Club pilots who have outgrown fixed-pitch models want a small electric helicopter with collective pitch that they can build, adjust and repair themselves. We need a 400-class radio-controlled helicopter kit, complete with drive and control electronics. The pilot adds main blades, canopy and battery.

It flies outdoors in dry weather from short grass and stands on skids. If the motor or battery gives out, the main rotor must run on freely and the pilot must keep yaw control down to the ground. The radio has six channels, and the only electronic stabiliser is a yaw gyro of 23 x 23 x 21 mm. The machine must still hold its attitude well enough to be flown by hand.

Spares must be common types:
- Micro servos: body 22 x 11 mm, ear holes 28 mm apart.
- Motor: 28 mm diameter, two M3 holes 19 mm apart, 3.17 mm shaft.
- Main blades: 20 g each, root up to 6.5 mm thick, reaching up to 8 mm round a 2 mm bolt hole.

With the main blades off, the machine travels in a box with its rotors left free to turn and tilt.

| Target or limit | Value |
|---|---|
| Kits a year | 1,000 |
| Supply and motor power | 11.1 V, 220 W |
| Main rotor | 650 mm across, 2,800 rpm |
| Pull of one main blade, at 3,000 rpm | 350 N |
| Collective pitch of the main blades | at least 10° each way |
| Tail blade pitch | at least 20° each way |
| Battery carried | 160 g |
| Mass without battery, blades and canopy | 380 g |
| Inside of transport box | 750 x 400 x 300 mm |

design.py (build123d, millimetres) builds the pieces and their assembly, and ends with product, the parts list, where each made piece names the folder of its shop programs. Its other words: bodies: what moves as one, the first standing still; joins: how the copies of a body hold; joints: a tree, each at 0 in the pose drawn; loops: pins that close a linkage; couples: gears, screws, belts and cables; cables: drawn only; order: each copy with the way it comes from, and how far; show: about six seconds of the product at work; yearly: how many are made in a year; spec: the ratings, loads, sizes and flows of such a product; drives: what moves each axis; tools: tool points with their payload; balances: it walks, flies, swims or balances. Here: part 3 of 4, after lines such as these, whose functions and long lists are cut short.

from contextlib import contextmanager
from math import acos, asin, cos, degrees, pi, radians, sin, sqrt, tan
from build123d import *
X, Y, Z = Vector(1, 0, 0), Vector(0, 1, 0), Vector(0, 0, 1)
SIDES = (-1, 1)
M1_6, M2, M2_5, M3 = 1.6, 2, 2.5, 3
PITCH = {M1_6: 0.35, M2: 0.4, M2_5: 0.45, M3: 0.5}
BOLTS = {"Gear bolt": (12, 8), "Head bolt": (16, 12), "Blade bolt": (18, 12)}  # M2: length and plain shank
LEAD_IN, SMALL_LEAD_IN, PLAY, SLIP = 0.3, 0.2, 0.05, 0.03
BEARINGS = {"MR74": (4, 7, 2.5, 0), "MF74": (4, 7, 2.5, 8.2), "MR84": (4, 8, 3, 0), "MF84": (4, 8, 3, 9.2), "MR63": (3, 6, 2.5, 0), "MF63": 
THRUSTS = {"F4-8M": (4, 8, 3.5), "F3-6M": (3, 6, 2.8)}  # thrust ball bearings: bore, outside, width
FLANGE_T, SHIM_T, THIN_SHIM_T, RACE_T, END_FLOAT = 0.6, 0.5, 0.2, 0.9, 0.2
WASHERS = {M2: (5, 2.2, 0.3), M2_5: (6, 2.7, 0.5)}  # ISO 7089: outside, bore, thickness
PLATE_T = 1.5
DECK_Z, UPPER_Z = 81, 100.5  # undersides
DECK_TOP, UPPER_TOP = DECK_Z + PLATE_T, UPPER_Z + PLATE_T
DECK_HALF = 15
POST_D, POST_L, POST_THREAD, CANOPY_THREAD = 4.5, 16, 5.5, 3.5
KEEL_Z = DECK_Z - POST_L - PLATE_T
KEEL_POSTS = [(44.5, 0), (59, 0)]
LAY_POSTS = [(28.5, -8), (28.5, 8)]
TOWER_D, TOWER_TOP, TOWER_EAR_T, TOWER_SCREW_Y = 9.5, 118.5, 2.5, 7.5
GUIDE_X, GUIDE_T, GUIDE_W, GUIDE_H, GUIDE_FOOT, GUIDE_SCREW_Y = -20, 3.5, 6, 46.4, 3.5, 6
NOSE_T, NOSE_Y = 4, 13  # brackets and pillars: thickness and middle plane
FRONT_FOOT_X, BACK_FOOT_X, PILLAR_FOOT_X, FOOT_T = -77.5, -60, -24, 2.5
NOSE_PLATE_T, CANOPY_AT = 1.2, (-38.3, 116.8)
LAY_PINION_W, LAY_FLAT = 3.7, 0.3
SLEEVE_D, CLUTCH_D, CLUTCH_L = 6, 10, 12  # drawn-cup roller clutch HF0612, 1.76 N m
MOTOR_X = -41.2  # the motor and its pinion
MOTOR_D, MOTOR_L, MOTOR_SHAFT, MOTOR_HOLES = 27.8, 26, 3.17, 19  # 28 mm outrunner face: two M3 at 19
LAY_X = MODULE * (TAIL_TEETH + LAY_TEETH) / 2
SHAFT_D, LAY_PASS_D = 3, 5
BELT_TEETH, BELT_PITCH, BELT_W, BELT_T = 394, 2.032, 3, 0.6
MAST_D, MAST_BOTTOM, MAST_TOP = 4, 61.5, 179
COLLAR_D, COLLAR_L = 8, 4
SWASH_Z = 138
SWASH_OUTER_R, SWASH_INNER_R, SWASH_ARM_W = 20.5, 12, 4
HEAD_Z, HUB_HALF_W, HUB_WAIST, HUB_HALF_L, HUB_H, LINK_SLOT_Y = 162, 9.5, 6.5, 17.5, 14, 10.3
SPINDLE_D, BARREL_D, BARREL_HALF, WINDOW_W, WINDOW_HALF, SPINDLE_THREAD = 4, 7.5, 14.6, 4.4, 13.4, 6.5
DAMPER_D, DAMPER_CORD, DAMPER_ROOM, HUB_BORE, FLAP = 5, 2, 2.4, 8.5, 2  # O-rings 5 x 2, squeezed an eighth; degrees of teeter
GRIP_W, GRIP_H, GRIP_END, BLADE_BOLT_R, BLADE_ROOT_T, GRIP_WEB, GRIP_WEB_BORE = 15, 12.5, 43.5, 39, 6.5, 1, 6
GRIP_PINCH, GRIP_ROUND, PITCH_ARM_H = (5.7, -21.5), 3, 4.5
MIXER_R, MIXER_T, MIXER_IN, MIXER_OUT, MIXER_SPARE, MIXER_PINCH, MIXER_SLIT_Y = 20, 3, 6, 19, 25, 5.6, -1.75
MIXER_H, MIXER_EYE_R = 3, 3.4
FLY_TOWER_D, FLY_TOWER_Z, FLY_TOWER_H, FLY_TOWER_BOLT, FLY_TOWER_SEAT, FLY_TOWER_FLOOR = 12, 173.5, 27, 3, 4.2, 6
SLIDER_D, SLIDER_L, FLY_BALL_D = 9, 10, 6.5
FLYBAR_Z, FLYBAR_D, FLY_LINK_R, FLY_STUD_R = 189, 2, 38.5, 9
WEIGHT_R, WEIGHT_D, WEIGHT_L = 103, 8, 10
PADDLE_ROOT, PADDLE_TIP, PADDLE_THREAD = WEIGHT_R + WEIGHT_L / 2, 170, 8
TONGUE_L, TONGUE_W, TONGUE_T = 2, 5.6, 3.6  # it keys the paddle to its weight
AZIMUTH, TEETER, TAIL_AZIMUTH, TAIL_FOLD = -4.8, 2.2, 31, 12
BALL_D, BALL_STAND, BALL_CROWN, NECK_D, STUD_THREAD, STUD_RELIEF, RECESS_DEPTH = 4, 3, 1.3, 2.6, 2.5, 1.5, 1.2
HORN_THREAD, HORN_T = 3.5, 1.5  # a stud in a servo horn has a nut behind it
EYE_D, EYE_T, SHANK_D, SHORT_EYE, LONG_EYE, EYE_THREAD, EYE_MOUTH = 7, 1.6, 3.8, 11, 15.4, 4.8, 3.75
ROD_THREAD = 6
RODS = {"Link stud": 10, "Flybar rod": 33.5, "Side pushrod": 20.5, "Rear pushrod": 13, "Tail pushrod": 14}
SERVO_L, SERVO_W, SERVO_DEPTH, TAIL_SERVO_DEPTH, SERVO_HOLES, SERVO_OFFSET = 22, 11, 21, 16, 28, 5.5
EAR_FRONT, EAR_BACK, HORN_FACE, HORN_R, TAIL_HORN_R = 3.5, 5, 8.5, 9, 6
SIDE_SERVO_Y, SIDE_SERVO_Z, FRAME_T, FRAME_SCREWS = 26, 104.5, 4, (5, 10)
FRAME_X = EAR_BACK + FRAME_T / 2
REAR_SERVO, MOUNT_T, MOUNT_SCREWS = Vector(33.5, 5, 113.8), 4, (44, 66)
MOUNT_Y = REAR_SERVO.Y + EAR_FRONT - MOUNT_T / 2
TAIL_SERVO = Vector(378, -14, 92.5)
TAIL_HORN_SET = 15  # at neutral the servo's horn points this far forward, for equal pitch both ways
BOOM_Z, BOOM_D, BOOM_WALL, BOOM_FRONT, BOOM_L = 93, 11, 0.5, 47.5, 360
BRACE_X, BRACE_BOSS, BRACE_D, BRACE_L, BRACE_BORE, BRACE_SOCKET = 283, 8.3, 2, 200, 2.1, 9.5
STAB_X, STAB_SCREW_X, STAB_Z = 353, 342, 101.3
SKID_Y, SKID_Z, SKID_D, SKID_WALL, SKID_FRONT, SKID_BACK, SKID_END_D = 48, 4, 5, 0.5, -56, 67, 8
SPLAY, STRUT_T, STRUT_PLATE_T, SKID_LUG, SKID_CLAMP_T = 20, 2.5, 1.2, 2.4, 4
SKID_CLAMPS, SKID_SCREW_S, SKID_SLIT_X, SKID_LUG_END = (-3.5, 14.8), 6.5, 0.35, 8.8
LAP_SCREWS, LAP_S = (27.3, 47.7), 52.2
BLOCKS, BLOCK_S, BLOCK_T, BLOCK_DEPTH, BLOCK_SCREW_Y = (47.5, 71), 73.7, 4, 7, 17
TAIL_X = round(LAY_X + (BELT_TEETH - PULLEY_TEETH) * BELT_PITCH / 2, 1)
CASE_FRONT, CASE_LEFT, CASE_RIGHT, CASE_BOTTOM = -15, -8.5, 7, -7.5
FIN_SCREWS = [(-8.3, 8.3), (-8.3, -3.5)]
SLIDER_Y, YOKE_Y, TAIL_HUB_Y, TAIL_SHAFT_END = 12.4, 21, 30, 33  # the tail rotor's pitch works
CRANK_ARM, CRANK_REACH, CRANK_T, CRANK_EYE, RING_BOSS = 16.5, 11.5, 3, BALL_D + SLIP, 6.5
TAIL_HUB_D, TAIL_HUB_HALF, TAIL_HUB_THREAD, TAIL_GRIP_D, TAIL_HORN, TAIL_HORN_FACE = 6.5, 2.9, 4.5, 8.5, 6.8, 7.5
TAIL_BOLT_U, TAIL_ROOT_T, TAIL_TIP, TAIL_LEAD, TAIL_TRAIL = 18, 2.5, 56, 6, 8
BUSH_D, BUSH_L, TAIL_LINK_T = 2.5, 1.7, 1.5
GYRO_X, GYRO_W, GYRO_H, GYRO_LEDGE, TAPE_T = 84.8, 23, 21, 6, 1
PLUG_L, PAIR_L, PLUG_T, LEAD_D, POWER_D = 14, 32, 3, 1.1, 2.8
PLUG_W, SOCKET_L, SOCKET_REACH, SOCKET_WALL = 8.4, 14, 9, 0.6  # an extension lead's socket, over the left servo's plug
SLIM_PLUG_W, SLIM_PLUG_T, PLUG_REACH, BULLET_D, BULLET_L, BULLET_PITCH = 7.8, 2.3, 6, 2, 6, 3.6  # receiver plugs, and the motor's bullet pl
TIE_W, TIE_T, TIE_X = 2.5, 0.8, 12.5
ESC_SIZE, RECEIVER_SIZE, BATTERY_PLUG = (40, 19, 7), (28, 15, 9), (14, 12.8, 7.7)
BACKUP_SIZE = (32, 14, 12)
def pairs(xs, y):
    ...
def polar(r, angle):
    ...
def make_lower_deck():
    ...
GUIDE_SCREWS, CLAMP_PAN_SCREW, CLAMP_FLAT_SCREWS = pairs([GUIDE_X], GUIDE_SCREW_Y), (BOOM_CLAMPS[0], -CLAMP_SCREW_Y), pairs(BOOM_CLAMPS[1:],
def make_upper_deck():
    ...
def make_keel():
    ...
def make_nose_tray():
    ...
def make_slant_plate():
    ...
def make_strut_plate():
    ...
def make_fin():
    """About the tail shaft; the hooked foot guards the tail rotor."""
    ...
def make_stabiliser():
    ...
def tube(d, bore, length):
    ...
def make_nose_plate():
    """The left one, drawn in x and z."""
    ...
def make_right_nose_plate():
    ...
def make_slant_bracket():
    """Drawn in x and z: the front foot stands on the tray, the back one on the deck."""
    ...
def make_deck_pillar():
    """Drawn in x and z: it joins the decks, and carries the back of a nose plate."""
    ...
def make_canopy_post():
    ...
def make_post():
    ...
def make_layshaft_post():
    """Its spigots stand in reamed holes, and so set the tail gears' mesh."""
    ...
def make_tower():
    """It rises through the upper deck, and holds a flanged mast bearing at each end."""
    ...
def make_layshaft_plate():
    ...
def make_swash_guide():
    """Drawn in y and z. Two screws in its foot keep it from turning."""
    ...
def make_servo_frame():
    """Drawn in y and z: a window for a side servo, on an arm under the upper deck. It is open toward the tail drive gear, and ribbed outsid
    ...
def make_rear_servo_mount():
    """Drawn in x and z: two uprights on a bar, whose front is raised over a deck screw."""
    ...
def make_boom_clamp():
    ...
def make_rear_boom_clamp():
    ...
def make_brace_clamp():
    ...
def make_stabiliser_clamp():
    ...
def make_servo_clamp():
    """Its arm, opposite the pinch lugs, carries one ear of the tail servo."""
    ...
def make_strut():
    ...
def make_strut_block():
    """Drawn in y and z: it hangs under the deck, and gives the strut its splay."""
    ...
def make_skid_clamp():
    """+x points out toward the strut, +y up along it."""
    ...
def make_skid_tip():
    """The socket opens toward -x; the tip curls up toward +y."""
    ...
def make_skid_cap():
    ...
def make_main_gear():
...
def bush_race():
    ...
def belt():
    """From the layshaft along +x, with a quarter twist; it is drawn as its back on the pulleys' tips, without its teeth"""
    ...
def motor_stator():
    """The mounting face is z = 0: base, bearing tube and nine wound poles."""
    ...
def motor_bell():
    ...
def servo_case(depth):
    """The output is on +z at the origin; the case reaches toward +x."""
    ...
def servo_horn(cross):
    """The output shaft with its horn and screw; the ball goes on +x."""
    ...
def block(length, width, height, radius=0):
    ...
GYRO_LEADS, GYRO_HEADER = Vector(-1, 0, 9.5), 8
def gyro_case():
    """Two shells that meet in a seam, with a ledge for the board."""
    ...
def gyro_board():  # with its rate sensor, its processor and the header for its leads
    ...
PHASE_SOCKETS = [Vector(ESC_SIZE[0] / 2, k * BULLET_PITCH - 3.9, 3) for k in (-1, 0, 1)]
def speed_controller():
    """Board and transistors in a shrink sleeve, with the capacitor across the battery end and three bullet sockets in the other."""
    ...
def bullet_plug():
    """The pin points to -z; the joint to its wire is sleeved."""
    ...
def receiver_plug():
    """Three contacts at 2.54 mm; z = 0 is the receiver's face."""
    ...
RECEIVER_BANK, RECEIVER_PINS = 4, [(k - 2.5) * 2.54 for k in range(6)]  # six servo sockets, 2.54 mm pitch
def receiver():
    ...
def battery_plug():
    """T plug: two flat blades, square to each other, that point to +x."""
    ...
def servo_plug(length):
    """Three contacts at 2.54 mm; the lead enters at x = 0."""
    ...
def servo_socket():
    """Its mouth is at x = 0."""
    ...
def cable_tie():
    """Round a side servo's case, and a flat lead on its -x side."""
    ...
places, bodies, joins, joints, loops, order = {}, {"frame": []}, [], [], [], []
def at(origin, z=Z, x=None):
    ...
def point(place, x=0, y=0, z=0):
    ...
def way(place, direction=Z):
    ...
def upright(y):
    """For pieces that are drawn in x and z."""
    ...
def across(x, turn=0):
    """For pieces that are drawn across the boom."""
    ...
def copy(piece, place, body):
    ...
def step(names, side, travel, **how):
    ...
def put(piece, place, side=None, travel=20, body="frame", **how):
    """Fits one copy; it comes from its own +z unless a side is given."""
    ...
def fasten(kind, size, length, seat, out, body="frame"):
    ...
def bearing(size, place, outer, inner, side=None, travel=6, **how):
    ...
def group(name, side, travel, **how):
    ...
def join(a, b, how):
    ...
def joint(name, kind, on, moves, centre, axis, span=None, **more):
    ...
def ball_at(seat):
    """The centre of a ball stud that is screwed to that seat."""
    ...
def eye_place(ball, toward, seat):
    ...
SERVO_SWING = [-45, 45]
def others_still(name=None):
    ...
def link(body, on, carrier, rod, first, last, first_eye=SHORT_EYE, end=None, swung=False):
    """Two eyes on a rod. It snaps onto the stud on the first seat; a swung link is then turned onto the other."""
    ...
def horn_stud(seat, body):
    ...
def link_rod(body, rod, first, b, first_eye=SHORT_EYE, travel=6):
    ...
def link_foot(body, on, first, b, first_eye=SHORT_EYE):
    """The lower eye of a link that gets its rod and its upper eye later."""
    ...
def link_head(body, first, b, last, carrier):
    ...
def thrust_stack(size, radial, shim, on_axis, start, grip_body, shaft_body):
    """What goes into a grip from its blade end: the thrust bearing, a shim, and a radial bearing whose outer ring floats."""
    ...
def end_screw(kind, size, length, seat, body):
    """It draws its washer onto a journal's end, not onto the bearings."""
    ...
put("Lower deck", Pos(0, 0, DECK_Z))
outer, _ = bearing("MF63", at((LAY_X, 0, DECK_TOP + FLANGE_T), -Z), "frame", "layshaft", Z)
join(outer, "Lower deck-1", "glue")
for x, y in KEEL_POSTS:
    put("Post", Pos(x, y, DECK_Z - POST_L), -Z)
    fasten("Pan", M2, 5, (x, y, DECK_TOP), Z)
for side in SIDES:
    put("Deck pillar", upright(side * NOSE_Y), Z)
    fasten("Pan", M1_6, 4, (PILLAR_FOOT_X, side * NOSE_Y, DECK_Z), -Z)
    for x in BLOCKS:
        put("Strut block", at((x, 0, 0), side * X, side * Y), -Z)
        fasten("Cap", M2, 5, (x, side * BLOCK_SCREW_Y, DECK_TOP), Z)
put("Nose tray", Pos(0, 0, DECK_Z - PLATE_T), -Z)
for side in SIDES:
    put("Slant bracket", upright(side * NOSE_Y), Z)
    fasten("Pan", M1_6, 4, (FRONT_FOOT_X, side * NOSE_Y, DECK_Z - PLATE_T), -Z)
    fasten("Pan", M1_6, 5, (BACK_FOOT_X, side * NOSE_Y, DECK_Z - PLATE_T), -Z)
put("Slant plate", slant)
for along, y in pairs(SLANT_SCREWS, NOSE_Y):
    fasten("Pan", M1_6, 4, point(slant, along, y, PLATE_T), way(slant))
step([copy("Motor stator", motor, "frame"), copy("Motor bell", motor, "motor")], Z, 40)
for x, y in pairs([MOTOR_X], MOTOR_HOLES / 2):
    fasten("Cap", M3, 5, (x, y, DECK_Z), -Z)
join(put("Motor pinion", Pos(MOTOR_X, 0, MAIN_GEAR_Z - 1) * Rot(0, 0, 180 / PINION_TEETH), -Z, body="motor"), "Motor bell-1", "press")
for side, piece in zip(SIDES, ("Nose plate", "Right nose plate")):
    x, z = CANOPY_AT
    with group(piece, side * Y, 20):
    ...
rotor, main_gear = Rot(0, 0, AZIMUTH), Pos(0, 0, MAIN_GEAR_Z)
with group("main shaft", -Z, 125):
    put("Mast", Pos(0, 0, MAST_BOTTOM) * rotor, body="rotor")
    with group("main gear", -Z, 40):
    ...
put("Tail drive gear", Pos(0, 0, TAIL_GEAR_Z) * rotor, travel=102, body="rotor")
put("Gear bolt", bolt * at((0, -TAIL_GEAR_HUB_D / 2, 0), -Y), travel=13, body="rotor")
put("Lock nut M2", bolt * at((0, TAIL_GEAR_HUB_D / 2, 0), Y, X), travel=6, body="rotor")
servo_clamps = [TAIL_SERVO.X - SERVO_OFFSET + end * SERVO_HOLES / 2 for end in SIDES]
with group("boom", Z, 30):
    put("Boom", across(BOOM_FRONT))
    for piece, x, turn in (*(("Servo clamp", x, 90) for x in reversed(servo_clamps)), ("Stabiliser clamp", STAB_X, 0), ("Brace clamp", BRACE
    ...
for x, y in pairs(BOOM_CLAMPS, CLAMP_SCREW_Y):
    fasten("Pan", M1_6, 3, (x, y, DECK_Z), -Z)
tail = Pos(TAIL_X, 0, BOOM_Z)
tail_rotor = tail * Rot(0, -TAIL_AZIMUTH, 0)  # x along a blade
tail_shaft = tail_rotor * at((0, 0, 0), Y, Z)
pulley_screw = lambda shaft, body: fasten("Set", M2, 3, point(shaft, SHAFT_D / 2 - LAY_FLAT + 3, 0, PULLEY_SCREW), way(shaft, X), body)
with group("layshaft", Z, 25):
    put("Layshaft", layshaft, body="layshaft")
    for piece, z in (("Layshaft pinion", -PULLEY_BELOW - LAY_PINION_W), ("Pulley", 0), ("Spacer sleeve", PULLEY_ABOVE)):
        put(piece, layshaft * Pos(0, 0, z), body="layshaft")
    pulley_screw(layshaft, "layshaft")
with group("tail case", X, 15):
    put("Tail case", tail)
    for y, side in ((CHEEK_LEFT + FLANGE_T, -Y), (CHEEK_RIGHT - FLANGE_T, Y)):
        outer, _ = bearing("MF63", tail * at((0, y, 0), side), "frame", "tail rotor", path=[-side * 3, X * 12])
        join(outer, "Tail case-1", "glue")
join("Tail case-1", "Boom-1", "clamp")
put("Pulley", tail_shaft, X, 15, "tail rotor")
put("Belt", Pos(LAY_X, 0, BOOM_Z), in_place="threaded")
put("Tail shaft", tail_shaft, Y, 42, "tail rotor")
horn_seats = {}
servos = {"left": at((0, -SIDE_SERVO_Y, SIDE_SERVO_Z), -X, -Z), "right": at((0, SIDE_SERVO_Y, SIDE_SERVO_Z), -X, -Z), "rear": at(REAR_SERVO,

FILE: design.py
with group("upper deck", Z, 100):
    put("Upper deck", Pos(0, 0, UPPER_Z))
    put("Tower", Pos(0, 0, UPPER_Z), -Z, 25)
    for z, side in zip(TOWER_ENDS, (Z, -Z)):
        outer, _ = bearing("MF74", at((0, 0, z), side), "frame", "rotor", -side)
        join(outer, "Tower-1", "press")
    for side in SIDES:
        fasten("Pan", M2, 4, (0, side * TOWER_SCREW_Y, UPPER_TOP), Z)
        put("Servo frame", at((FRAME_X, 0, 0), side * X, side * Y), -Z)
        for y in FRAME_SCREWS:
            fasten("Pan", M2, 5, (FRAME_X, side * y, UPPER_TOP), Z)
    put("Swash guide", at((GUIDE_X, 0, UPPER_TOP), X, Y), Z)
    for x, y in GUIDE_SCREWS:
        fasten("Cap", M2, 5, (x, y, UPPER_Z), -Z)
    with group("layshaft plate", -Z, 10):
        plate = put("Layshaft plate", Pos(LAY_X, 0, DECK_TOP + POST_L))
        outer, _ = bearing("MF63", Pos(LAY_X, 0, BOOM_Z + LAY_UPPER), "frame", "layshaft", -Z)
        join(outer, plate, "press")
    for x, y in LAY_POSTS:
        put("Layshaft post", Pos(x, y, DECK_TOP), -Z)
        fasten("Pan", M2, 8, (x, y, UPPER_TOP), Z)
    put("Rear servo mount", upright(MOUNT_Y), Z)
    for x in MOUNT_SCREWS:
        fasten("Pan", M2, 5, (x, MOUNT_Y, UPPER_Z), -Z)
    for (name, place), horn_way in zip(servos.items(), (Y, -Y, -X)):
        horn, rear = at(place.position, way(place), horn_way), name == "rear"
        step([copy("Servo case", place, "frame"), copy("Servo horn", horn, name + " horn")], Z if rear else way(place), 17)
        for end in SIDES:
            fasten("Cap", M2, 5, point(place, SERVO_OFFSET + end * SERVO_HOLES / 2, 0, -EAR_BACK if rear else -EAR_FRONT), -way(place) if rear else way(place))
        horn_seats[name] = horn * Pos(HORN_R, 0, HORN_FACE)
        horn_stud(horn_seats[name], name + " horn")
        joint(name + " servo", "hinge", "frame", name + " horn", place.position, horn_way.cross(Z), SERVO_SWING, after=others_still(name + " servo"))
for x, y in LAY_POSTS:  # the driver passes between the main gear's spokes
    fasten("Pan", M2, 5, (x, y, DECK_Z), -Z)
for x, y in [*pairs([PILLAR_FOOT_X], NOSE_Y), CLAMP_PAN_SCREW]:
    fasten("Pan", M1_6, 4, (x, y, UPPER_TOP), Z)
for x, y in CLAMP_FLAT_SCREWS:
    fasten("Flat", M1_6, 4, (x, y, UPPER_TOP), Z)

# The collar takes up the mast's end float. The keel finds its place on the mast's foot, and is screwed down only then.
collar = at((0, 0, TOWER_ENDS[1]), Z, X)
put("Mast collar", collar, travel=62, body="rotor")
for side in SIDES:
    fasten("Set", M2, 2, point(collar, side * (MAST_D / 2 + 2), 0, (COLLAR_L + LEAD_IN) / 2), side * X, "rotor")
with group("keel", -Z, 10):
    put("Keel", Pos(0, 0, KEEL_Z))
    outer, _ = bearing("MF84", at((0, 0, KEEL_Z + PLATE_T + FLANGE_T), -Z), "frame", "rotor", Z)
    join(outer, "Keel-1", "glue")
for x, y in KEEL_POSTS:
    fasten("Pan", M2, 5, (x, y, KEEL_Z), -Z)
joint("main rotor", "hinge", "frame", "rotor", (0, 0, TOWER_TOP), Z, after=others_still("main rotor"))
joint("motor", "hinge", "frame", "motor", (MOTOR_X, 0, DECK_TOP), Z)
joint("layshaft", "hinge", "frame", "layshaft", (LAY_X, 0, BOOM_Z), Z)

# Landing gear
brace_seats = {}
for side in SIDES:
    up, out = Vector(0, -side * sin(radians(SPLAY)), cos(radians(SPLAY))), Vector(0, side * cos(radians(SPLAY)), sin(radians(SPLAY)))
    skid = Vector(0, side * SKID_Y, SKID_Z)
    on_leg = lambda x, s, n: skid + X * x + up * s + out * n
    lap, face = SKID_LUG + STRUT_T, SKID_LUG + STRUT_T + STRUT_PLATE_T
    put("Strut plate", at(on_leg(0, 0, lap + STRUT_PLATE_T / 2), X.cross(up), X), out)
    for x in BLOCKS:
        fasten("Cap", M2, 5, on_leg(x, BLOCK_S, face), out)
    put("Strut", at(on_leg(0, 0, SKID_LUG + STRUT_T / 2), X.cross(up), X), -out, 5)
    for x in LAP_SCREWS:
        fasten("Cap", M2, 4, on_leg(x, LAP_S, face), out)
    with group(f"skid {side}", -out, 8):
        tube_ = put("Skid", at(skid + X * SKID_FRONT, X))
        for x in reversed(SKID_CLAMPS):
            join(put("Skid clamp", at(skid + X * x, out.cross(up), out), -X, 80), tube_, "clamp")
        join(put("Skid tip", at(skid + X * SKID_FRONT, Y, -X), -X), tube_, "glue")
        join(put("Skid cap", at(skid + X * SKID_BACK, X)), tube_, "glue")
    for x in SKID_CLAMPS:
        fasten("Cap", M2, 8, on_leg(x, SKID_SCREW_S, lap), out)
    seat = at(on_leg(BLOCKS[1], BLOCK_S, lap - BLOCK_DEPTH), -out)
    brace_seats[put("Ball stud", seat, travel=5)] = seat

# The flybar's teeter gives the grips a little pitch, and tips the mixing arms.
swash, head = Pos(0, 0, SWASH_Z), Pos(0, 0, HEAD_Z) * rotor
flybar = Pos(0, 0, FLYBAR_Z) * rotor * Rot(0, -TEETER, 0)
rise = FLY_LINK_R * sin(radians(TEETER))
mixer_tip = degrees(asin(rise / (MIXER_IN + MIXER_OUT)))
grip_pitch = degrees(asin(rise * MIXER_IN / (MIXER_IN + MIXER_OUT) / MIXER_R))
halves = {"A": 0, "B": 180}  # A is the half whose blade points to the left
grips = {half: head * Rot(0, -grip_pitch, 0) * Rot(0, 0, turn) for half, turn in halves.items()}
mixers = {half: at(point(grips[half], -MIXER_R, MIXER_T / 2 + SHIM_T - PITCH_ARM_END), way(grips[half], Y), way(head * Rot(0, -mixer_tip, 0) * Rot(0, 0, turn), -X))
          for half, turn in halves.items()}
mixer_seats = {half: mixer * Pos(-MIXER_IN, 0, MIXER_T / 2) for half, mixer in mixers.items()}
fly_seats = {half: flybar * Rot(0, 0, turn) * at((0, FLY_STUD_STAND - FLY_STUD_R, 0), -Y) for half, turn in halves.items()}
fly_balls = {half: point(seat, z=FLY_STUD_STAND) for half, seat in fly_seats.items()}

# Swashplate
outer_seats = {name: swash * at(polar(SWASH_OUTER_R - BALL_STAND, a), polar(1, a)) for name, a in zip(("rear", "right", "left"), SWASH_BALLS)}
inner_seats = {a: swash * rotor * at(polar(SWASH_INNER_R - BALL_STAND, a), polar(1, a)) for a in range(0, 360, 90)}
with group("swashplate", Z, 50):
    put("Swash inner ring", swash * rotor, body="swash inner")
    step([copy("Swash bush race", swash, "swash inner"), copy("Swash bush ball", swash, "swash ball")], Z, 8)
    for seat in inner_seats.values():
        put("Ball stud", seat, travel=4, body="swash inner")
    for half, turn in halves.items():
        link_foot("paddle link " + half, "swash inner", inner_seats[270 - turn], fly_balls[half], LONG_EYE)
        link_foot("pitch link " + half, "swash inner", inner_seats[180 - turn], ball_at(mixer_seats[half]))
        link_rod("pitch link " + half, "Link stud", inner_seats[180 - turn], ball_at(mixer_seats[half]))
    with group("swash outer ring", -Z, 12):
        put("Swash outer ring", swash, body="swash outer")
        outer, inner = bearing("6700", swash * Pos(0, 0, SWASH_BEARING_Z), "swash outer", "swash inner", travel=12)
put("Guide pin", swash * at((BALL_STAND - SWASH_OUTER_R + STUD_THREAD, 0, 0), -X), travel=12, body="swash outer")
join(outer, "Swash outer ring-1", "glue")
join(inner, "Swash inner ring-1", "glue")
join("Swash bush race-1", "Swash inner ring-1", "glue")
joint("collective", "slide", "rotor", "swash ball", (0, 0, SWASH_Z), Z, [-4, 4])
joint("cyclic", "ball", "swash ball", "swash inner", (0, 0, SWASH_Z), Z, [-12, 12])
joint("swash bearing", "hinge", "swash inner", "swash outer", (0, 0, SWASH_Z + SWASH_BEARING_Z + 2), Z)
for name, seat in outer_seats.items():
    put("Ball stud", seat, travel=4, body="swash outer")
    link(name + " pushrod", name + " horn", "swash outer", "Rear pushrod" if name == "rear" else "Side pushrod", horn_seats[name], seat, swung=True)

# Head
with group("hub", Z, 35):
    put("Rotor hub", head, body="rotor")
    put("Spindle", head * at((0, 0, 0), Y, X), travel=48, body="spindle")
    for side in SIDES:
        put("Damper", head * at((0, side * (BARREL_HALF + DAMPER_ROOM / 2), 0), side * Y), travel=15, body="rotor")
        put("Damper washer", head * at((0, side * SHOULDER_AT, 0), side * Y), travel=15, body="spindle")
put("Head bolt", head * at((HUB_WAIST, 0, 0), X), travel=17, body="rotor")
put("Lock nut M2", head * at((-HUB_WAIST, 0, 0), -X), travel=4, body="rotor")
joint("teeter", "hinge", "rotor", "spindle", head.position, way(head, X), [-FLAP, FLAP], holds_by=["Damper-1", "Spindle-1"], after=others_still())
for half, turn in halves.items():
    grip, mixer, grip_body, mixer_body = grips[half], mixers[half], "grip " + half, "mixer " + half
    outward, spindle = way(grip, -Y), lambda r: grip * at((0, -r, 0), -Y)
    with group(grip_body, outward, 20):
        name = put("Blade grip", grip, body=grip_body)
        inboard, _ = bearing("MR84", spindle(GRIP_START), grip_body, "spindle", -outward)
        thrust_stack("F4-8M", "MR84", "Grip shim", spindle, THRUST_AT, grip_body, "spindle")
        fasten("Cap", M2, 10, point(grip, *GRIP_PINCH, GRIP_H / 2 - 1.5), way(grip), grip_body)
        put("Pivot shim", mixer * Pos(0, 0, -MIXER_T / 2 - SHIM_T), travel=3, body=grip_body)
        with group(mixer_body, -outward, 5):
            arm = put("Mixing arm", mixer, body=mixer_body)
            for z, side in ((-MIXER_T / 2, outward), (0, -outward)):
                outer, _ = bearing("682", mixer * Pos(0, 0, z), mixer_body, grip_body, side)
                join(outer, arm, "clamp")
            fasten("Cap", M1_6, 5, point(mixer, MIXER_PINCH, MIXER_H / 2), way(mixer, Y), mixer_body)
            put("Ball stud", mixer * Pos(MIXER_OUT, 0, MIXER_T / 2), travel=4, body=mixer_body)
        fasten("Cap", M2, 8, point(mixer, z=MIXER_T / 2), -outward, grip_body)
    join(inboard, name, "clamp")
    end_screw("Button", M2_5, 6, spindle(SPINDLE_HALF), "spindle")
    put("Blade bolt", grip * Pos(0, -BLADE_BOLT_R, GRIP_H / 2), travel=19, body=grip_body)
    put("Lock nut M2", grip * at((0, -BLADE_BOLT_R, -GRIP_H / 2), -Z), travel=7, body=grip_body)
    link_head("pitch link " + half, inner_seats[180 - turn], ball_at(mixer_seats[half]), mixer_seats[half], mixer_body)
    put("Ball stud", mixer_seats[half], travel=8, body=mixer_body)
    joint("feathering " + half, "hinge", "spindle", grip_body, point(grip, y=-GRIP_WEB_AT), outward, [-23, 23])  # half by collective, half by cyclic and flybar
    joint(mixer_body, "hinge", grip_body, mixer_body, mixer.position, outward, [-38, 38])

# Flybar
fly_tower = Pos(0, 0, FLY_TOWER_Z) * rotor
put("Flybar tower", fly_tower, body="rotor")
fasten("Cap", M1_6, 10, point(fly_tower, 0, -FLY_TOWER_SEAT, FLY_TOWER_BOLT), way(rotor, -Y), "rotor")
for half, turn in halves.items():
    link_rod("paddle link " + half, "Flybar rod", inner_seats[270 - turn], fly_balls[half], LONG_EYE, 22)
slider = Pos(0, 0, FLYBAR_Z) * rotor
with group("flybar slider", Z, 20):
    put("Flybar slider", slider, body="flybar slider")
    put("Flybar ball", flybar * at((0, 0, 0), X, -Z), Z, 10, "flybar")
    join(put("Slider plug", slider * Pos(0, 0, FLY_BALL_D / 2), body="flybar slider"), "Flybar slider-1", "glue")
collar_places = {half: flybar * Rot(0, 0, turn) * at((-FLY_LINK_R, 0, 0), -X, Z if turn else -Y) for half, turn in halves.items()}
for half, collar in collar_places.items():
    link("flybar link " + half, "mixer " + half, "flybar", "Link stud", mixers[half] * Pos(MIXER_OUT, 0, MIXER_T / 2), collar, LONG_EYE, collar.position)
put("Flybar", flybar * at((-FLYBAR_L / 2, 0, 0), X), travel=FLYBAR_L, body="flybar")
for half, turn in halves.items():
    arm, collar = flybar * Rot(0, 0, turn + 180), collar_places[half]
    link_head("paddle link " + half, inner_seats[270 - turn], fly_balls[half], fly_seats[half], "flybar")
    put("Flybar stud", fly_seats[half], travel=12, body="flybar")
    put("Flybar collar", collar, travel=80, body="flybar")
    fasten("Set", M1_6, 2, point(collar, FLYBAR_D / 2 + 2, 0, FLY_COLLAR_SCREW), way(collar, X), "flybar")
    put("Flybar weight", arm * at((WEIGHT_R, 0, 0), X, Z), body="flybar")
    put("Paddle", arm * Pos(PADDLE_ROOT, 0, 0) * Rot(180, 0, 0), way(arm, X), body="flybar")  # the weight turns with it until both are set
    fasten("Set", M2, 3, point(arm, WEIGHT_R, 0, FLYBAR_D / 2 + 3), way(arm), "flybar")
joint("flybar lift", "slide", "rotor", "flybar slider", (0, 0, FLYBAR_Z), Z, [-4, 4])
joint("flybar", "ball", "flybar slider", "flybar", (0, 0, FLYBAR_Z), Z, {"tilt": [-15, 15], "lean": [-20, 20]}, after=others_still())

# Three rods run in slots: the guide pin, the flybar and a paddle link. A rod slides lengthwise as well,
# so each is given by the point of its own axis that does not, and that stays on one upright line
foot = ball_at(inner_seats[270])
for slotted, rod, spot, axis in (("frame", "swash outer", Vector(-0.3, 0, SWASH_Z), X), ("rotor", "flybar", point(flybar, 0.3), way(rotor, X)),
                                 ("rotor", "paddle link A", foot - (fly_balls["A"] - foot) * 2.9, way(rotor, Y))):
    loops.append({"between": [slotted, rod], "type": "slot", "at": spot, "axis": axis, "along": Z})

# Braces and stabiliser
for side, (stud, first) in zip(SIDES, brace_seats.items()):
    last = at((BRACE_X, side * BRACE_BOSS, BOOM_Z), side * Y)
    a, b = ball_at(first), ball_at(last)
    along = (b - a).normalized()
    front = put("Brace eye", eye_place(a, b, first), travel=4)
    rod = put("Brace", at((a + b) / 2 - along * BRACE_L / 2, along), travel=11)
    back = put("Brace eye", eye_place(b, a, last), along, 11)
    joins += [[front, rod, "glue"], [back, rod, "glue"], [front, stud, "snap"], [back, put("Ball stud", last, travel=8), "snap"]]
put("Stabiliser", Pos(STAB_X, 0, STAB_Z))

fasten("Cap", M2, 4, (STAB_SCREW_X, 0, STAB_Z + PLATE_T), Z)
fasten("Flat", M1_6, 4, (STAB_X, 0, STAB_Z + PLATE_T), Z)

# The tail case is drawn back to tension the belt, and pinched by the fin's upper screw.
put("Fin", tail * upright(CASE_LEFT))
for (x, z), length in zip(FIN_SCREWS, (12, 4)):
    fasten("Cap", M2, length, point(tail, x, CASE_LEFT - PLATE_T, z), -Y)
joint("tail rotor", "hinge", "frame", "tail rotor", (TAIL_X, 0, BOOM_Z), Y)

# Tail pitch slider, hub and blades
yoke = tail_rotor * at((0, YOKE_Y, 0), Y, X)
ring = tail * at((0, SLIDER_Y, 0), Y, -X)
ring_seat = tail * at((0, SLIDER_Y, -RING_BOSS), -Z)
with group("tail slider", Y, 25):
    put("Pitch ring", ring, body="pitch ring")
    outer, inner = bearing("MR74", tail * at((0, SLEEVE_SEAT, 0), Y), "pitch ring", "tail slider")
    put("Pitch sleeve", tail_shaft, -Y, body="tail slider")
    put("Pitch yoke", yoke, body="tail slider")
    put("Ball stud", ring_seat, body="pitch ring")
joins += [[outer, "Pitch ring-1", "glue"], ["Pitch yoke-1", "Pitch sleeve-1", "glue"]]
joint("tail pitch", "slide", "tail rotor", "tail slider", (TAIL_X, SLIDER_Y, BOOM_Z), Y, [-3.1, 3.1])
joint("pitch ring", "hinge", "tail slider", "pitch ring", (TAIL_X, SLIDER_Y, BOOM_Z), Y)
tail_hub = tail_rotor * at((0, TAIL_HUB_Y, 0), X, Z)
put("Tail hub", tail_hub, Y, 10, "tail rotor")
fasten("Set", M2, 3, point(tail_hub, SHAFT_D / 2 - LAY_FLAT + 3), way(tail_hub, X), "tail rotor")
for half, turn in halves.items():
    body, link_body = "tail grip " + half, "tail link " + half
    grip = tail_rotor * Rot(0, turn, 0) * at((0, TAIL_HUB_Y, 0), X, -Z)
    outward, bolt = way(grip), way(grip, Y)
    journal = lambda u: grip * Pos(0, 0, u)
    with group(body, outward, 12):
        name = put("Tail grip", grip, body=body)
        inboard, _ = bearing("MR63", journal(TAIL_GRIP_START), body, "tail rotor", -outward)
        thrust_stack("F3-6M", "MR63", "Tail grip shim", journal, TAIL_THRUST_AT, body, "tail rotor")
    join(inboard, name, "press")
    end_screw("Cap", M2, 4, journal(TAIL_HUB_END), "tail rotor")
    at_grip = point(grip, TAIL_HORN, 0, TAIL_HORN_FACE)
    at_yoke = at_grip - Y * (TAIL_HUB_Y - YOKE_Y)
    put("Tail link", at(at_yoke + outward * BUSH_L / 2, outward, Y), travel=6, body=link_body)
    for pin, carrier in ((at_yoke, "tail slider"), (at_grip, body)):
        put("Link bush", at(pin, outward), travel=4, body=carrier)
        fasten("Pan", M1_6, 4, pin + outward * BUSH_L, outward, carrier)
    put("Tail blade", grip * at((0, 0, TAIL_BOLT_U), -Y, Z) * Rot(0, 0, TAIL_FOLD if turn else 0), outward, 10, body)
    fasten("Cap", M2, 12, point(grip, 0, TAIL_GRIP_FLAT, TAIL_BOLT_U), bolt, body)
    put("Lock nut M2", grip * at((0, -TAIL_GRIP_FLAT, TAIL_BOLT_U), -Y), travel=4, body=body)
    joint("tail feathering " + half, "hinge", "tail rotor", body, point(grip, z=TAIL_WEB_AT), outward, [-27.5, 27.5])
    joint(link_body, "hinge", "tail slider", link_body, at_yoke + outward * BUSH_L / 2, outward, [-10, 10])
    loops.append({"between": [link_body, body], "at": at_grip + outward * BUSH_L / 2, "axis": outward})

# Bellcrank and tail servo
crank = tail * Pos(-CRANK_REACH, SLIDER_Y, CASE_BOTTOM - SHIM_T - CRANK_T / 2)
put("Pivot shim", crank * Pos(0, 0, CRANK_T / 2), -Z)
with group("bellcrank", -Z, 10):
    put("Bellcrank", crank, body="bellcrank")
    for z, side in ((-CRANK_T / 2, -Z), (0, Z)):
        outer, _ = bearing("682", crank * Pos(0, 0, z), "bellcrank", "frame", side)
        join(outer, "Bellcrank-1", "glue")
fasten("Cap", M2, 6, point(crank, z=-CRANK_T / 2), -Z)
joint("bellcrank", "hinge", "frame", "bellcrank", crank.position, Z, [-15.5, 15.5])
loops.append({"between": ["bellcrank", "pitch ring"], "type": "slot", "at": ball_at(ring_seat), "axis": X, "along": Z})
tail_servo, tail_horn = at(TAIL_SERVO, -Z, -X), at(TAIL_SERVO, -Z, polar(1, 90 + TAIL_HORN_SET))
step([copy("Tail servo case", tail_servo, "frame"), copy("Tail servo horn", tail_horn, "tail horn")], -Y, 15)
for x in servo_clamps:
    fasten("Pan", M2, 4, (x, TAIL_SERVO.Y, TAIL_SERVO.Z + EAR_BACK), Z)
horn_seat, crank_seat = tail_horn * Pos(TAIL_HORN_R, 0, HORN_FACE), crank * at((0, -CRANK_ARM, -CRANK_T / 2), -Z)
horn_stud(horn_seat, "tail horn")
put("Ball stud", crank_seat, body="bellcrank")
link("tail pushrod", "tail horn", "bellcrank", "Tail pushrod", horn_seat, crank_seat)
joint("tail servo", "hinge", "frame", "tail horn", TAIL_SERVO, Z, SERVO_SWING)

# Electronics, on foam tape. Controller and battery plug sit on the right side, receiver and backup battery between the legs
gyro = Pos(GYRO_X, 0, UPPER_TOP + TAPE_T)
esc = at((-39, DECK_HALF + NOSE_PLATE_T + TAPE_T, 92.8), Y, -X)
radio = at(on_leg(48, 62.8, lap - TAPE_T), -out, X)
backup = Pos(2 * radio.position.X, 0, 0) * Rot(0, 0, 180) * radio  # opposite the receiver, on the left strut plate
put("Gyro tape", gyro * Pos(0, 0, -TAPE_T), travel=8)
step([copy("Gyro case", gyro, "frame"), copy("Gyro board", gyro * Pos(0, 0, GYRO_LEDGE), "frame")], Z, 8)
joins += [["Gyro tape-1", "Upper deck-1", "glue"], ["Gyro case-1", "Gyro tape-1", "glue"]]
for piece, tape, place, carrier in (("Speed controller", "Controller tape", esc, "Right nose plate-1"), ("Receiver", "Receiver tape", radio, "Strut plate-2"),
                                   ("Backup battery", "Receiver tape", backup, "Strut plate-1")):
    pad = put(tape, place * Pos(0, 0, -TAPE_T), travel=8)
    joins += [[pad, carrier, "glue"], [put(piece, place, travel=8), pad, "glue"]]
plug_pair = across(133, 50) * at((0, BOOM_D / 2 + PLUG_T / 2, 0), Y, Z)
join(put("Plug pair", plug_pair), "Boom-1", "glue")  # it is bound on with adhesive tape
left_plug = at((99.5, -15, 96), -Y, Vector(1, 0, -1))
gain_plug = at((-39, -DECK_HALF - NOSE_PLATE_T - PLUG_T / 2, 92), -Y, -X)
power_plug = esc * Pos(12, 0, ESC_SIZE[2] + BATTERY_PLUG[2] / 2)
left_socket = left_plug * Pos(PLUG_L - SOCKET_REACH, 0, 0)
with group("left servo's extension", -Y, 20):
    put("Servo plug", left_plug)
    join(put("Servo socket", left_socket, way(left_socket, X), 10), "Servo plug-1", "press")
join(put("Servo plug", gain_plug), "Nose plate-1", "glue")  # held with adhesive tape
put("Battery plug", power_plug, travel=8)
radio_plugs = {name: radio * Pos(x + RECEIVER_BANK, 0, RECEIVER_SIZE[2]) for name, x in zip(("throttle", "right", "rear", "yaw", "backup", "left"), RECEIVER_PINS)}
motor_plugs = [esc * at(socket, X) for socket in PHASE_SOCKETS]
for piece, plugs, host in (("Receiver plug", radio_plugs.values(), "Receiver-1"), ("Motor plug", motor_plugs, "Speed controller-1")):
    for place in plugs:
        join(put(piece, place, travel=7), host, "press")
for side, servo in zip(SIDES, ("Servo case-1", "Servo case-2")):
    join(put("Cable tie", at((TIE_X, side * SIDE_SERVO_Y, SIDE_SERVO_Z - SERVO_OFFSET), side * X, side * Y), in_place="tied"), servo, "tie")
SCREWS = sorted(name for name in places if " screw M" in name)


if __name__ == "__main__":
    def copies(piece, shape):
        return [place * shape for place in places[piece]]

    assembly = Compound(children=[
        *copies("Lower deck", make_lower_deck()),  # Lower deck
        *copies("Post", make_post()),  # Post
        *copies("Deck pillar", make_deck_pillar()),  # Deck pillar
        *copies("Strut block", make_strut_block()),  # Strut block
        *copies("Nose tray", make_nose_tray()),  # Nose tray
        *copies("Slant bracket", make_slant_bracket()),  # Slant bracket
        *copies("Slant plate", make_slant_plate()),  # Slant plate
        *copies("Motor pinion", make_motor_pinion()),  # Motor pinion
        *copies("Nose plate", make_nose_plate()),  # Nose plate
        *copies("Canopy post", make_canopy_post()),  # Canopy post
        *copies("Right nose plate", make_right_nose_plate()),  # Right nose plate
        *copies("Tail drive gear", make_tail_drive_gear()),  # Tail drive gear
        *copies("Layshaft pinion", make_layshaft_pinion()),  # Layshaft pinion
        *copies("Mast collar", make_mast_collar()),  # Mast collar
        *copies("Upper deck", make_upper_deck()),  # Upper deck
        *copies("Tower", make_tower()),  # Tower
        *copies("Servo frame", make_servo_frame()),  # Servo frame
        *copies("Swash guide", make_swash_guide()),  # Swash guide
        *copies("Layshaft plate", make_layshaft_plate()),  # Layshaft plate
        *copies("Layshaft post", make_layshaft_post()),  # Layshaft post
        *copies("Boom clamp", make_boom_clamp()),  # Boom clamp
        *copies("Rear boom clamp", make_rear_boom_clamp()),  # Rear boom clamp
        *copies("Rear servo mount", make_rear_servo_mount()),  # Rear servo mount
        *copies("Horn stud", make_horn_stud()),  # Horn stud
        *copies("Gear hub", make_gear_hub()),  # Gear hub
        *copies("Main gear", make_main_gear()),  # Main gear
        *copies("Clutch sleeve", make_clutch_sleeve()),  # Clutch sleeve
        *copies("Keel", make_keel()),  # Keel
        *copies("Mast", make_mast()),  # Mast
        *copies("Strut plate", make_strut_plate()),  # Strut plate
        *copies("Strut", make_strut()),  # Strut
        *copies("Skid clamp", make_skid_clamp()),  # Skid clamp
        *copies("Skid tip", make_skid_tip()),  # Skid tip
        *copies("Skid cap", make_skid_cap()),  # Skid cap
        *copies("Ball stud", make_ball_stud()),  # Ball stud
        *copies("Swash inner ring", make_swash_inner_ring()),  # Swash inner ring
        *copies("Long eye", make_long_eye()),  # Long eye
        *copies("Flybar rod", make_flybar_rod()),  # Flybar rod
        *copies("Short eye", make_short_eye()),  # Short eye
        *copies("Swash outer ring", make_swash_outer_ring()),  # Swash outer ring
        *copies("Side pushrod", make_side_pushrod()),  # Side pushrod
        *copies("Rotor hub", make_rotor_hub()),  # Rotor hub
        *copies("Spindle", make_spindle()),  # Spindle
        *copies("Damper washer", make_damper_washer()),  # Damper washer
        *copies("Blade grip", make_blade_grip()),  # Blade grip
        *copies("Mixing arm", make_mixing_arm()),  # Mixing arm
        *copies("Flybar tower", make_flybar_tower()),  # Flybar tower
        *copies("Flybar slider", make_flybar_slider()),  # Flybar slider
        *copies("Flybar ball", make_flybar_ball()),  # Flybar ball
        *copies("Slider plug", make_slider_plug()),  # Slider plug
        *copies("Flybar", make_flybar()),  # Flybar
        *copies("Flybar stud", make_flybar_stud()),  # Flybar stud
        *copies("Flybar collar", make_flybar_collar()),  # Flybar collar
        *copies("Flybar weight", make_flybar_weight()),  # Flybar weight
        *copies("Paddle", make_paddle()),  # Paddle
        *copies("Brace clamp", make_brace_clamp()),  # Brace clamp
        *copies("Stabiliser clamp", make_stabiliser_clamp()),  # Stabiliser clamp
        *copies("Servo clamp", make_servo_clamp()),  # Servo clamp
        *copies("Brace eye", make_brace_eye()),  # Brace eye
        *copies("Stabiliser", make_stabiliser()),  # Stabiliser
        *copies("Tail case", make_tail_case()),  # Tail case
        *copies("Pulley", make_pulley()),  # Pulley
        *copies("Layshaft", make_layshaft()),  # Layshaft
        *copies("Tail shaft", make_tail_shaft()),  # Tail shaft
        *copies("Fin", make_fin()),  # Fin
        *copies("Pitch ring", make_pitch_ring()),  # Pitch ring
        *copies("Pitch sleeve", make_pitch_sleeve()),  # Pitch sleeve
        *copies("Pitch yoke", make_pitch_yoke()),  # Pitch yoke
        *copies("Tail hub", make_tail_hub()),  # Tail hub
        *copies("Tail grip", make_tail_grip()),  # Tail grip
        *copies("Tail link", make_tail_link()),  # Tail link
        *copies("Link bush", make_link_bush()),  # Link bush
        *copies("Tail blade", make_tail_blade()),  # Tail blade
        *copies("Bellcrank", make_bellcrank()),  # Bellcrank
        *copies("Boom", boom()),  # Boom
        *copies("Brace", tube(BRACE_D, 0, BRACE_L)),  # Brace
        *copies("Skid", tube(SKID_D, SKID_D - 2 * SKID_WALL, SKID_BACK - SKID_FRONT)),  # Skid
        *copies("Bearing MF63 outer", outer_ring("MF63")),  # Bearing MF63 outer
        *copies("Bearing MF63 inner", inner_ring("MF63")),  # Bearing MF63 inner
        *copies("Motor stator", motor_stator()),  # Motor stator
        *copies("Motor bell", motor_bell()),  # Motor bell
        *copies("Bearing MF74 outer", outer_ring("MF74")),  # Bearing MF74 outer
        *copies("Bearing MF74 inner", inner_ring("MF74")),  # Bearing MF74 inner
        *copies("Servo case", servo_case(SERVO_DEPTH)),  # Servo case
        *copies("Servo horn", servo_horn(True)),  # Servo horn
        *copies("Nut M2", nut(M2, 1.6)),  # Nut M2
        *copies("Roller clutch", tube(CLUTCH_D, SLEEVE_D, CLUTCH_L)),  # Roller clutch
        *copies("Bearing MF84 outer", outer_ring("MF84")),  # Bearing MF84 outer
        *copies("Bearing MF84 inner", inner_ring("MF84")),  # Bearing MF84 inner
        *copies("Swash bush race", bush_race()),  # Swash bush race
        *copies("Swash bush ball", bush_ball()),  # Swash bush ball
        *copies("Link stud", threaded_rod(RODS["Link stud"])),  # Link stud
        *copies("Bearing 6700 outer", outer_ring("6700")),  # Bearing 6700 outer
        *copies("Bearing 6700 inner", inner_ring("6700")),  # Bearing 6700 inner
        *copies("Guide pin", guide_pin()),  # Guide pin
        *copies("Rear pushrod", threaded_rod(RODS["Rear pushrod"])),  # Rear pushrod
        *copies("Bearing MR63 outer", outer_ring("MR63")),  # Bearing MR63 outer
        *copies("Bearing MR63 inner", inner_ring("MR63")),  # Bearing MR63 inner
        *copies("Bearing MR84 outer", outer_ring("MR84")),  # Bearing MR84 outer
        *copies("Bearing MR84 inner", inner_ring("MR84")),  # Bearing MR84 inner
        *copies("Spacer sleeve", tube(4, SHAFT_D, 1.5)),  # Spacer sleeve
        *copies("Thrust race F4-8M", thrust_race("F4-8M")),  # Thrust race F4-8M
        *copies("Thrust cage F4-8M", thrust_cage("F4-8M")),  # Thrust cage F4-8M
        *copies("Thrust race F3-6M", thrust_race("F3-6M")),  # Thrust race F3-6M
        *copies("Thrust cage F3-6M", thrust_cage("F3-6M")),  # Thrust cage F3-6M
        *copies("Grip shim", tube(5.2, 4.05, THIN_SHIM_T)),  # Grip shim
        *copies("Tail grip shim", tube(4, 3.05, THIN_SHIM_T)),  # Tail grip shim
        *copies("Damper", damper()),  # Damper
        *copies("Pivot shim", tube(3, 2, SHIM_T)),  # Pivot shim
        *copies("Bearing 682 outer", outer_ring("682")),  # Bearing 682 outer
        *copies("Bearing 682 inner", inner_ring("682")),  # Bearing 682 inner
        *copies("Washer M2", tube(*WASHERS[M2])),  # Washer M2
        *copies("Washer M2.5", tube(*WASHERS[M2_5])),  # Washer M2.5
        *copies("Gear bolt", screw("Cap", M2, BOLTS["Gear bolt"][0])),  # Gear bolt
        *copies("Head bolt", screw("Cap", M2, BOLTS["Head bolt"][0])),  # Head bolt
        *copies("Blade bolt", screw("Cap", M2, BOLTS["Blade bolt"][0])),  # Blade bolt
        *copies("Lock nut M2", lock_nut()),  # Lock nut M2
        *copies("Belt", belt()),  # Belt
        *copies("Bearing MR74 outer", outer_ring("MR74")),  # Bearing MR74 outer
        *copies("Bearing MR74 inner", inner_ring("MR74")),  # Bearing MR74 inner
        *copies("Tail servo case", servo_case(TAIL_SERVO_DEPTH)),  # Tail servo case
        *copies("Tail servo horn", servo_horn(False)),  # Tail servo horn
        *copies("Tail pushrod", threaded_rod(RODS["Tail pushrod"])),  # Tail pushrod
        *copies("Gyro tape", block(21, 21, TAPE_T)),  # Gyro tape
        *copies("Gyro case", gyro_case()),  # Gyro case
        *copies("Gyro board", gyro_board()),  # Gyro board
        *copies("Controller tape", block(34, 16, TAPE_T)),  # Controller tape
        *copies("Speed controller", speed_controller()),  # Speed controller
        *copies("Receiver tape", block(24, 13, TAPE_T)),  # Receiver tape
        *copies("Receiver", receiver()),  # Receiver
        *copies("Backup battery", block(*BACKUP_SIZE, 1.5)),  # Backup battery
        *copies("Plug pair", servo_plug(PAIR_L)),  # Plug pair
        *copies("Servo plug", servo_plug(PLUG_L)),  # Servo plug
        *copies("Battery plug", battery_plug()),  # Battery plug
        *copies("Servo socket", servo_socket()),  # Servo socket
        *copies("Receiver plug", receiver_plug()),  # Receiver plug
        *copies("Motor plug", bullet_plug()),  # Motor plug
        *copies("Cable tie", cable_tie()),  # Cable tie
        *copies("Button screw M2.5x6", screw("Button", M2_5, 6)),  # Button screw M2.5x6
        *copies("Cap screw M1.6x10", screw("Cap", M1_6, 10)),  # Cap screw M1.6x10
        *copies("Cap screw M1.6x4", screw("Cap", M1_6, 4)),  # Cap screw M1.6x4
        *copies("Cap screw M1.6x5", screw("Cap", M1_6, 5)),  # Cap screw M1.6x5
        *copies("Cap screw M2x10", screw("Cap", M2, 10)),  # Cap screw M2x10
        *copies("Cap screw M2x12", screw("Cap", M2, 12)),  # Cap screw M2x12
        *copies("Cap screw M2x3", screw("Cap", M2, 3)),  # Cap screw M2x3
        *copies("Cap screw M2x4", screw("Cap", M2, 4)),  # Cap screw M2x4
        *copies("Cap screw M2x5", screw("Cap", M2, 5)),  # Cap screw M2x5
        *copies("Cap screw M2x6", screw("Cap", M2, 6)),  # Cap screw M2x6
        *copies("Cap screw M2x8", screw("Cap", M2, 8)),  # Cap screw M2x8
        *copies("Cap screw M3x5", screw("Cap", M3, 5)),  # Cap screw M3x5
        *copies("Flat screw M1.6x4", screw("Flat", M1_6, 4)),  # Flat screw M1.6x4
        *copies("Flat screw M1.6x5", screw("Flat", M1_6, 5)),  # Flat screw M1.6x5
        *copies("Pan screw M1.6x3", screw("Pan", M1_6, 3)),  # Pan screw M1.6x3
        *copies("Pan screw M1.6x4", screw("Pan", M1_6, 4)),  # Pan screw M1.6x4
        *copies("Pan screw M1.6x5", screw("Pan", M1_6, 5)),  # Pan screw M1.6x5
        *copies("Pan screw M2x4", screw("Pan", M2, 4)),  # Pan screw M2x4
        *copies("Pan screw M2x5", screw("Pan", M2, 5)),  # Pan screw M2x5
        *copies("Pan screw M2x8", screw("Pan", M2, 8)),  # Pan screw M2x8
        *copies("Set screw M1.6x2", screw("Set", M1_6, 2)),  # Set screw M1.6x2
        *copies("Set screw M2x2", screw("Set", M2, 2)),  # Set screw M2x2
        *copies("Set screw M2x3", screw("Set", M2, 3)),  # Set screw M2x3
    ])


def made(material, finish, names, **more):
    return {name: {"folder": name.lower().replace(" ", "_"), "material": material, "finish": finish, **more} for name in names}


def unit(bought, finish, material, grams, threads=()):
    return {"bought": bought, "finish": finish, "material": material, "grams": grams, **({"threads": list(threads)} if threads else {})}


def thread(male, size, start, end):
    return {"male": male, "d": size, "pitch": PITCH[size], "from": start, "to": end}


def screw_entry(name):
    kind, _, size = name.split()
    if kind == "Flat":
        return unit(f"ISO 7046 countersunk screw {size}", "stainless steel", "stainless steel 304", 0.07, [thread(True, M1_6, [0, 0, -0.8], [0, 0, -int(size.split("x")[1])])])
    return {"bought": {"Cap": "ISO4762", "Button": "ISO7380", "Pan": "ISO7045", "Set": "ISO4026"}[kind] + " " + size, "finish": "stainless steel" if kind == "Pan" else "blackened steel"}


def bearing_entries():
    for size, (bore, outside, width, flange) in BEARINGS.items():
        grams = 0.0048 * pi / 4 * (outside ** 2 - bore ** 2) * width
        for ring_, share in (("outer", 0.7), ("inner", 0.3)):
            yield f"Bearing {size} {ring_}", unit(f"ball bearing {size}{'' if size == '682' else 'ZZ'} {bore}x{outside}x{width}", "steel", "bearing steel 100Cr6", round(grams * share, 2))


GREY, BLACK, WHITE = "anodised aluminium", "black plastic", "white plastic"
STRONG, LAMINATE, CARBON = "aluminium 7075-T6", "phenolic laminate", "carbon fibre"
MOTOR = "brushless outrunner motor 2826, 3200 rpm/V, 11.1 V 220 W"
SERVO, TAIL_SERVO_NAME = "micro servo S3110, 4.8 V, 0.15 N m, 0.11 s", "micro servo 8 g, 4.8 V, 0.12 N m, 0.11 s"
SWASH_BUSH = "plastic spherical plain bearing 4x12x5, ISO 12240-1 series E, sliding bore"
GYRO = "heading-hold gyro, 4.8 to 6 V, 30 mA"
eye_threads = lambda length: [thread(False, M2, [length, 0, 0], [length - EYE_THREAD, 0, 0])]
rod_threads = lambda length, depth: [thread(True, M2, [0, 0, 0], [0, 0, depth]), thread(True, M2, [0, 0, length], [0, 0, length - depth])]

pieces = {
    **made(CARBON, "#2b2927 plastic", ["Lower deck", "Upper deck", "Strut plate"]),
    **made(LAMINATE, "#2b2927 plastic", ["Keel", "Nose tray", "Slant plate", "Fin", "Stabiliser"]),
    **made(STRONG, GREY, ["Strut"]),
    **made("aluminium 6061-T6", GREY, [
        "Nose plate", "Right nose plate", "Slant bracket", "Deck pillar", "Canopy post", "Post", "Layshaft post", "Tower", "Layshaft plate", "Swash guide", "Servo frame", "Rear servo mount",
        "Boom clamp", "Rear boom clamp", "Brace clamp", "Stabiliser clamp", "Servo clamp", "Strut block", "Skid clamp", "Gear hub", "Pulley", "Mast collar",
        "Swash outer ring", "Swash inner ring", "Rotor hub", "Blade grip", "Mixing arm", "Flybar tower", "Flybar collar",
        "Tail case", "Tail grip", "Pitch yoke", "Pitch ring", "Bellcrank", "Tail link"]),
    **made("brass C360", "brass", ["Motor pinion", "Flybar slider", "Slider plug", "Flybar weight", "Damper washer", "Pitch sleeve", "Link bush"]),
    **made("hardened shaft steel", "steel", ["Mast", "Layshaft", "Tail shaft"]),
    **made("bearing steel 100Cr6", "steel", ["Clutch sleeve"]),
    **made("alloy steel 42CrMo4", "steel", ["Spindle", "Tail hub"]),
    **made("stainless steel 303", "stainless steel", ["Flybar ball", "Flybar stud"]),
    **made("stainless steel 304", "stainless steel", ["Flybar", "Flybar rod", "Side pushrod", "Ball stud", "Horn stud"]),
    **made("acetal (POM)", WHITE, ["Main gear", "Layshaft pinion"]),
    **made("acetal (POM)", BLACK, ["Tail drive gear"]),
    **made("PA6", WHITE, ["Paddle", "Tail blade"]),
    **made("PA6", BLACK, ["Short eye", "Long eye", "Brace eye"]),
    **made("rubber", "#9a968f rubber", ["Skid tip"]),
    **made("rubber", "black rubber", ["Skid cap"]),
    **{name: screw_entry(name) for name in SCREWS},
    **dict(bearing_entries()),
    **{name: {"bought": f"ROD M2x{RODS[name]}"} for name in ("Link stud", "Rear pushrod", "Tail pushrod")},
    "Lock nut M2": {"bought": "ISO10511 M2"},
    "Washer M2": {"bought": "ISO7089 M2"},
    "Nut M2": {"bought": "ISO4032 M2"},
    "Washer M2.5": {"bought": "ISO7089 M2.5"},
    **{name: unit(f"socket cap screw M2x{length}, class 12.9, with a plain shank of {shank}", "blackened steel", "alloy steel 42CrMo4", round(0.15 + 0.022 * length, 2),
                  [thread(True, M2, [0, 0, -shank], [0, 0, -length])]) for name, (length, shank) in BOLTS.items()},
    "Guide pin": unit("ISO 2342 slotted headless screw with shank M2x10", "steel", "stainless steel 304", 0.23, [thread(True, M2, [0, 0, 0], [0, 0, STUD_THREAD])]),
    "Damper": {"bought": f"ORING {DAMPER_D}x{DAMPER_CORD}", "finish": "black rubber", "material": "rubber NBR"},
    "Boom": unit("woven carbon-fibre tail boom tube 11 x 10 x 360, with its lock hole", "#2b2927 plastic", CARBON, 9.2),
    "Brace": unit("pultruded carbon-fibre rod 2 x 200", "#2b2927 plastic", CARBON, 0.97),
    "Skid": unit("pultruded carbon-fibre tube 5 x 4 x 123", "#2b2927 plastic", CARBON, 1.35),
    "Grip shim": unit("shim washer 4 x 5.2 x 0.2", "steel", "stainless steel 304", 0.01),
    "Tail grip shim": unit("shim washer 3 x 4 x 0.2", "steel", "stainless steel 304", 0.01),
    "Pivot shim": unit("shim washer 2 x 3 x 0.5", "steel", "stainless steel 304", 0.02),
    "Spacer sleeve": unit("spacer sleeve 3 x 4 x 1.5", "brass", "brass C360", 0.07),

    **{f"Thrust {part} {size}": unit(f"thrust ball bearing {size} {bore}x{outside}x{width}", "steel", "bearing steel 100Cr6", round(0.0037 * (outside ** 2 - bore ** 2) * width * share, 2))
       for size, (bore, outside, width) in THRUSTS.items() for part, share in (("race", 0.35), ("cage", 0.65))},
    "Roller clutch": unit("one-way roller clutch HF0612 6x10x12", "steel", "bearing steel 100Cr6", 3),
    "Swash bush race": unit(SWASH_BUSH, BLACK, "PA6-GF30", 0.3),
    "Swash bush ball": unit(SWASH_BUSH, WHITE, "PA6", 0.2),
    "Belt": unit(f"timing belt MXL {BELT_TEETH} teeth x {BELT_W}", "black rubber", "rubber CR", 3),
    "Motor stator": unit(MOTOR, "aluminium", "aluminium 6061-T6", 32, [thread(False, M3, [x, y, 0], [x, y, 4.5]) for x, y in pairs([0], MOTOR_HOLES / 2)]),
    "Motor bell": unit(MOTOR, "aluminium", "mild steel S235", 24),
    "Servo case": unit(SERVO, BLACK, "ABS", 7.2),
    "Servo horn": unit(SERVO, "#d8d8d4 plastic", "PA6", 0.8),
    "Tail servo case": unit(TAIL_SERVO_NAME, "#0b4f9c plastic", "PC", 7.4),
    "Tail servo horn": unit(TAIL_SERVO_NAME, WHITE, "PA6", 0.6),
    "Gyro case": unit(GYRO, BLACK, "ABS", 13),
    "Gyro board": unit(GYRO, "green plastic", "FR4", 5),
    "Speed controller": unit("brushless speed controller 11.1 V 30 A with 5 V 3 A regulator, current limit and low-voltage cut-off", BLACK, "FR4", 24),
    "Receiver": unit("6-channel receiver, 4.8 to 6 V, 40 mA", BLACK, "ABS", 9),
    "Backup battery": unit("receiver backup battery, 7.4 V 120 mAh 25C lithium-polymer, with 5 V 3 A regulator, automatic changeover, switch and charging socket", BLACK, "ABS", 13),
    **{name: unit("double-sided foam tape, 1 mm", "black foam", "foam", 0.1) for name in ("Gyro tape", "Controller tape", "Receiver tape")},
    "Plug pair": unit("servo plug and socket, 3 pins at 2.54, 3 A, in tape", BLACK, "PA6", 1.5),
    "Servo plug": unit("servo plug, 3 pins at 2.54, 3 A", BLACK, "PA6", 0.8),
    "Servo socket": unit("servo extension socket, 3 pins at 2.54, 3 A", BLACK, "PA6", 0.5),
    "Receiver plug": unit("keyed slim servo plug, 3 pins at 2.54, 3 A", BLACK, "PA6", 0.35),
    "Motor plug": unit("gold bullet plug 2 mm, 25 A, in shrink sleeve", BLACK, "brass C360", 0.3),
    "Cable tie": unit("cable tie 2.5 x 100, trimmed", BLACK, "PA6", 0.2),
    "Battery plug": unit("battery T plug, 2 poles, 11.1 V 40 A", "#7a1c1c plastic", "PA6", 2.2),
}
for name, length in (("Short eye", SHORT_EYE), ("Long eye", LONG_EYE)):
    pieces[name]["threads"] = eye_threads(length)
for name, length, depth in (("Flybar", FLYBAR_L, PADDLE_THREAD + 1), ("Flybar rod", RODS["Flybar rod"], ROD_THREAD), ("Side pushrod", RODS["Side pushrod"], ROD_THREAD)):
    pieces[name]["threads"] = rod_threads(length, depth)
for name, length in (("Ball stud", STUD_THREAD), ("Horn stud", HORN_THREAD), ("Flybar stud", FLY_STUD_SHANK)):
    pieces[name]["threads"] = [thread(True, M2, [0, 0, -PITCH[M2]], [0, 0, -length])]
for name, size, end, depth in (("Spindle", M2_5, SPINDLE_HALF, SPINDLE_THREAD), ("Tail hub", M2, TAIL_HUB_END, TAIL_HUB_THREAD)):
    pieces[name]["threads"] = [thread(False, size, [0, 0, side * end], [0, 0, side * (end - depth)]) for side in SIDES]
pieces["Pitch ring"]["threads"] = [thread(False, M2, [0, -RING_BOSS, 0], [0, STUD_THREAD - RING_BOSS, 0])]
pieces["Paddle"]["threads"] = [thread(False, M2, [-TONGUE_L, 0, 0], [PADDLE_THREAD - TONGUE_L, 0, 0])]


def lead(colours, start, leaves, way_points, end, enters, side=Z, d=LEAD_D, twist=0, fan=None):
    """Cores side by side, from one unit to another; side is the way across them at the start, and fan their pitch there."""
    path = [Vector(p) for p in (start, *way_points, end)]
    ahead = [leaves, *[(b - a).normalized() + (c - b).normalized() for a, b, c in zip(path, path[1:], path[2:])], enters]
    rows = []
    for p, along in zip(path, (v.normalized() for v in ahead)):
        side = (side - along * along.dot(side)).normalized()
        rows.append((p, along, side * (fan if fan and not rows else d)))
        side = side.rotate(Axis((0, 0, 0), along), twist / (len(path) - 1))
    return [{"d": d, "finish": colour + " plastic", "through": [["frame", p + across_ * (k - (len(colours) - 1) / 2), along] for p, along, across_ in rows]}
            for k, colour in enumerate(colours)]


def bend(x, y, r, angles, heights):
    """Points of a turn about an upright axis."""
    return [polar(r, a) + Vector(x, y, z) for a, z in zip(angles, heights)]


FUTABA, GAIN, TAIL_LEAD_COLOURS = ("black", "red", "white"), ("#e0703a", "red", "black"), ("#3a2014", "red", "#f0b020")
servo_leads = {name: point(place, SERVO_OFFSET - SERVO_L / 2, 0, 4 - SERVO_DEPTH) for name, place in servos.items()}
gyro_port, along_servo = point(gyro, *GYRO_LEADS), SIDE_SERVO_Y - (SERVO_W + LEAD_D) / 2 - PLAY
plug_back = lambda name: point(radio_plugs[name], z=PLUG_L - PLUG_REACH)


def to_receiver(name, notch_x):
    """Down through the lower deck's notch between the right strut blocks, and round into a plug."""
    x = plug_back(name).X
    return [(notch_x, 20.5, 86), (notch_x, 19.5, 79), ((x + 3 * notch_x) / 4, 14, 73.5), (x, 9.2, 67), (x, 8.2, 62.7), (x, 10.1, 59)], plug_back(name), -way(radio)


def receiver_lead(start, leaves, way_points, name, notch_x, side, twist=0):
    last_points, end, enters = to_receiver(name, notch_x)
    return lead(FUTABA, start, leaves, [*way_points, *last_points], end, enters, side, twist=twist)
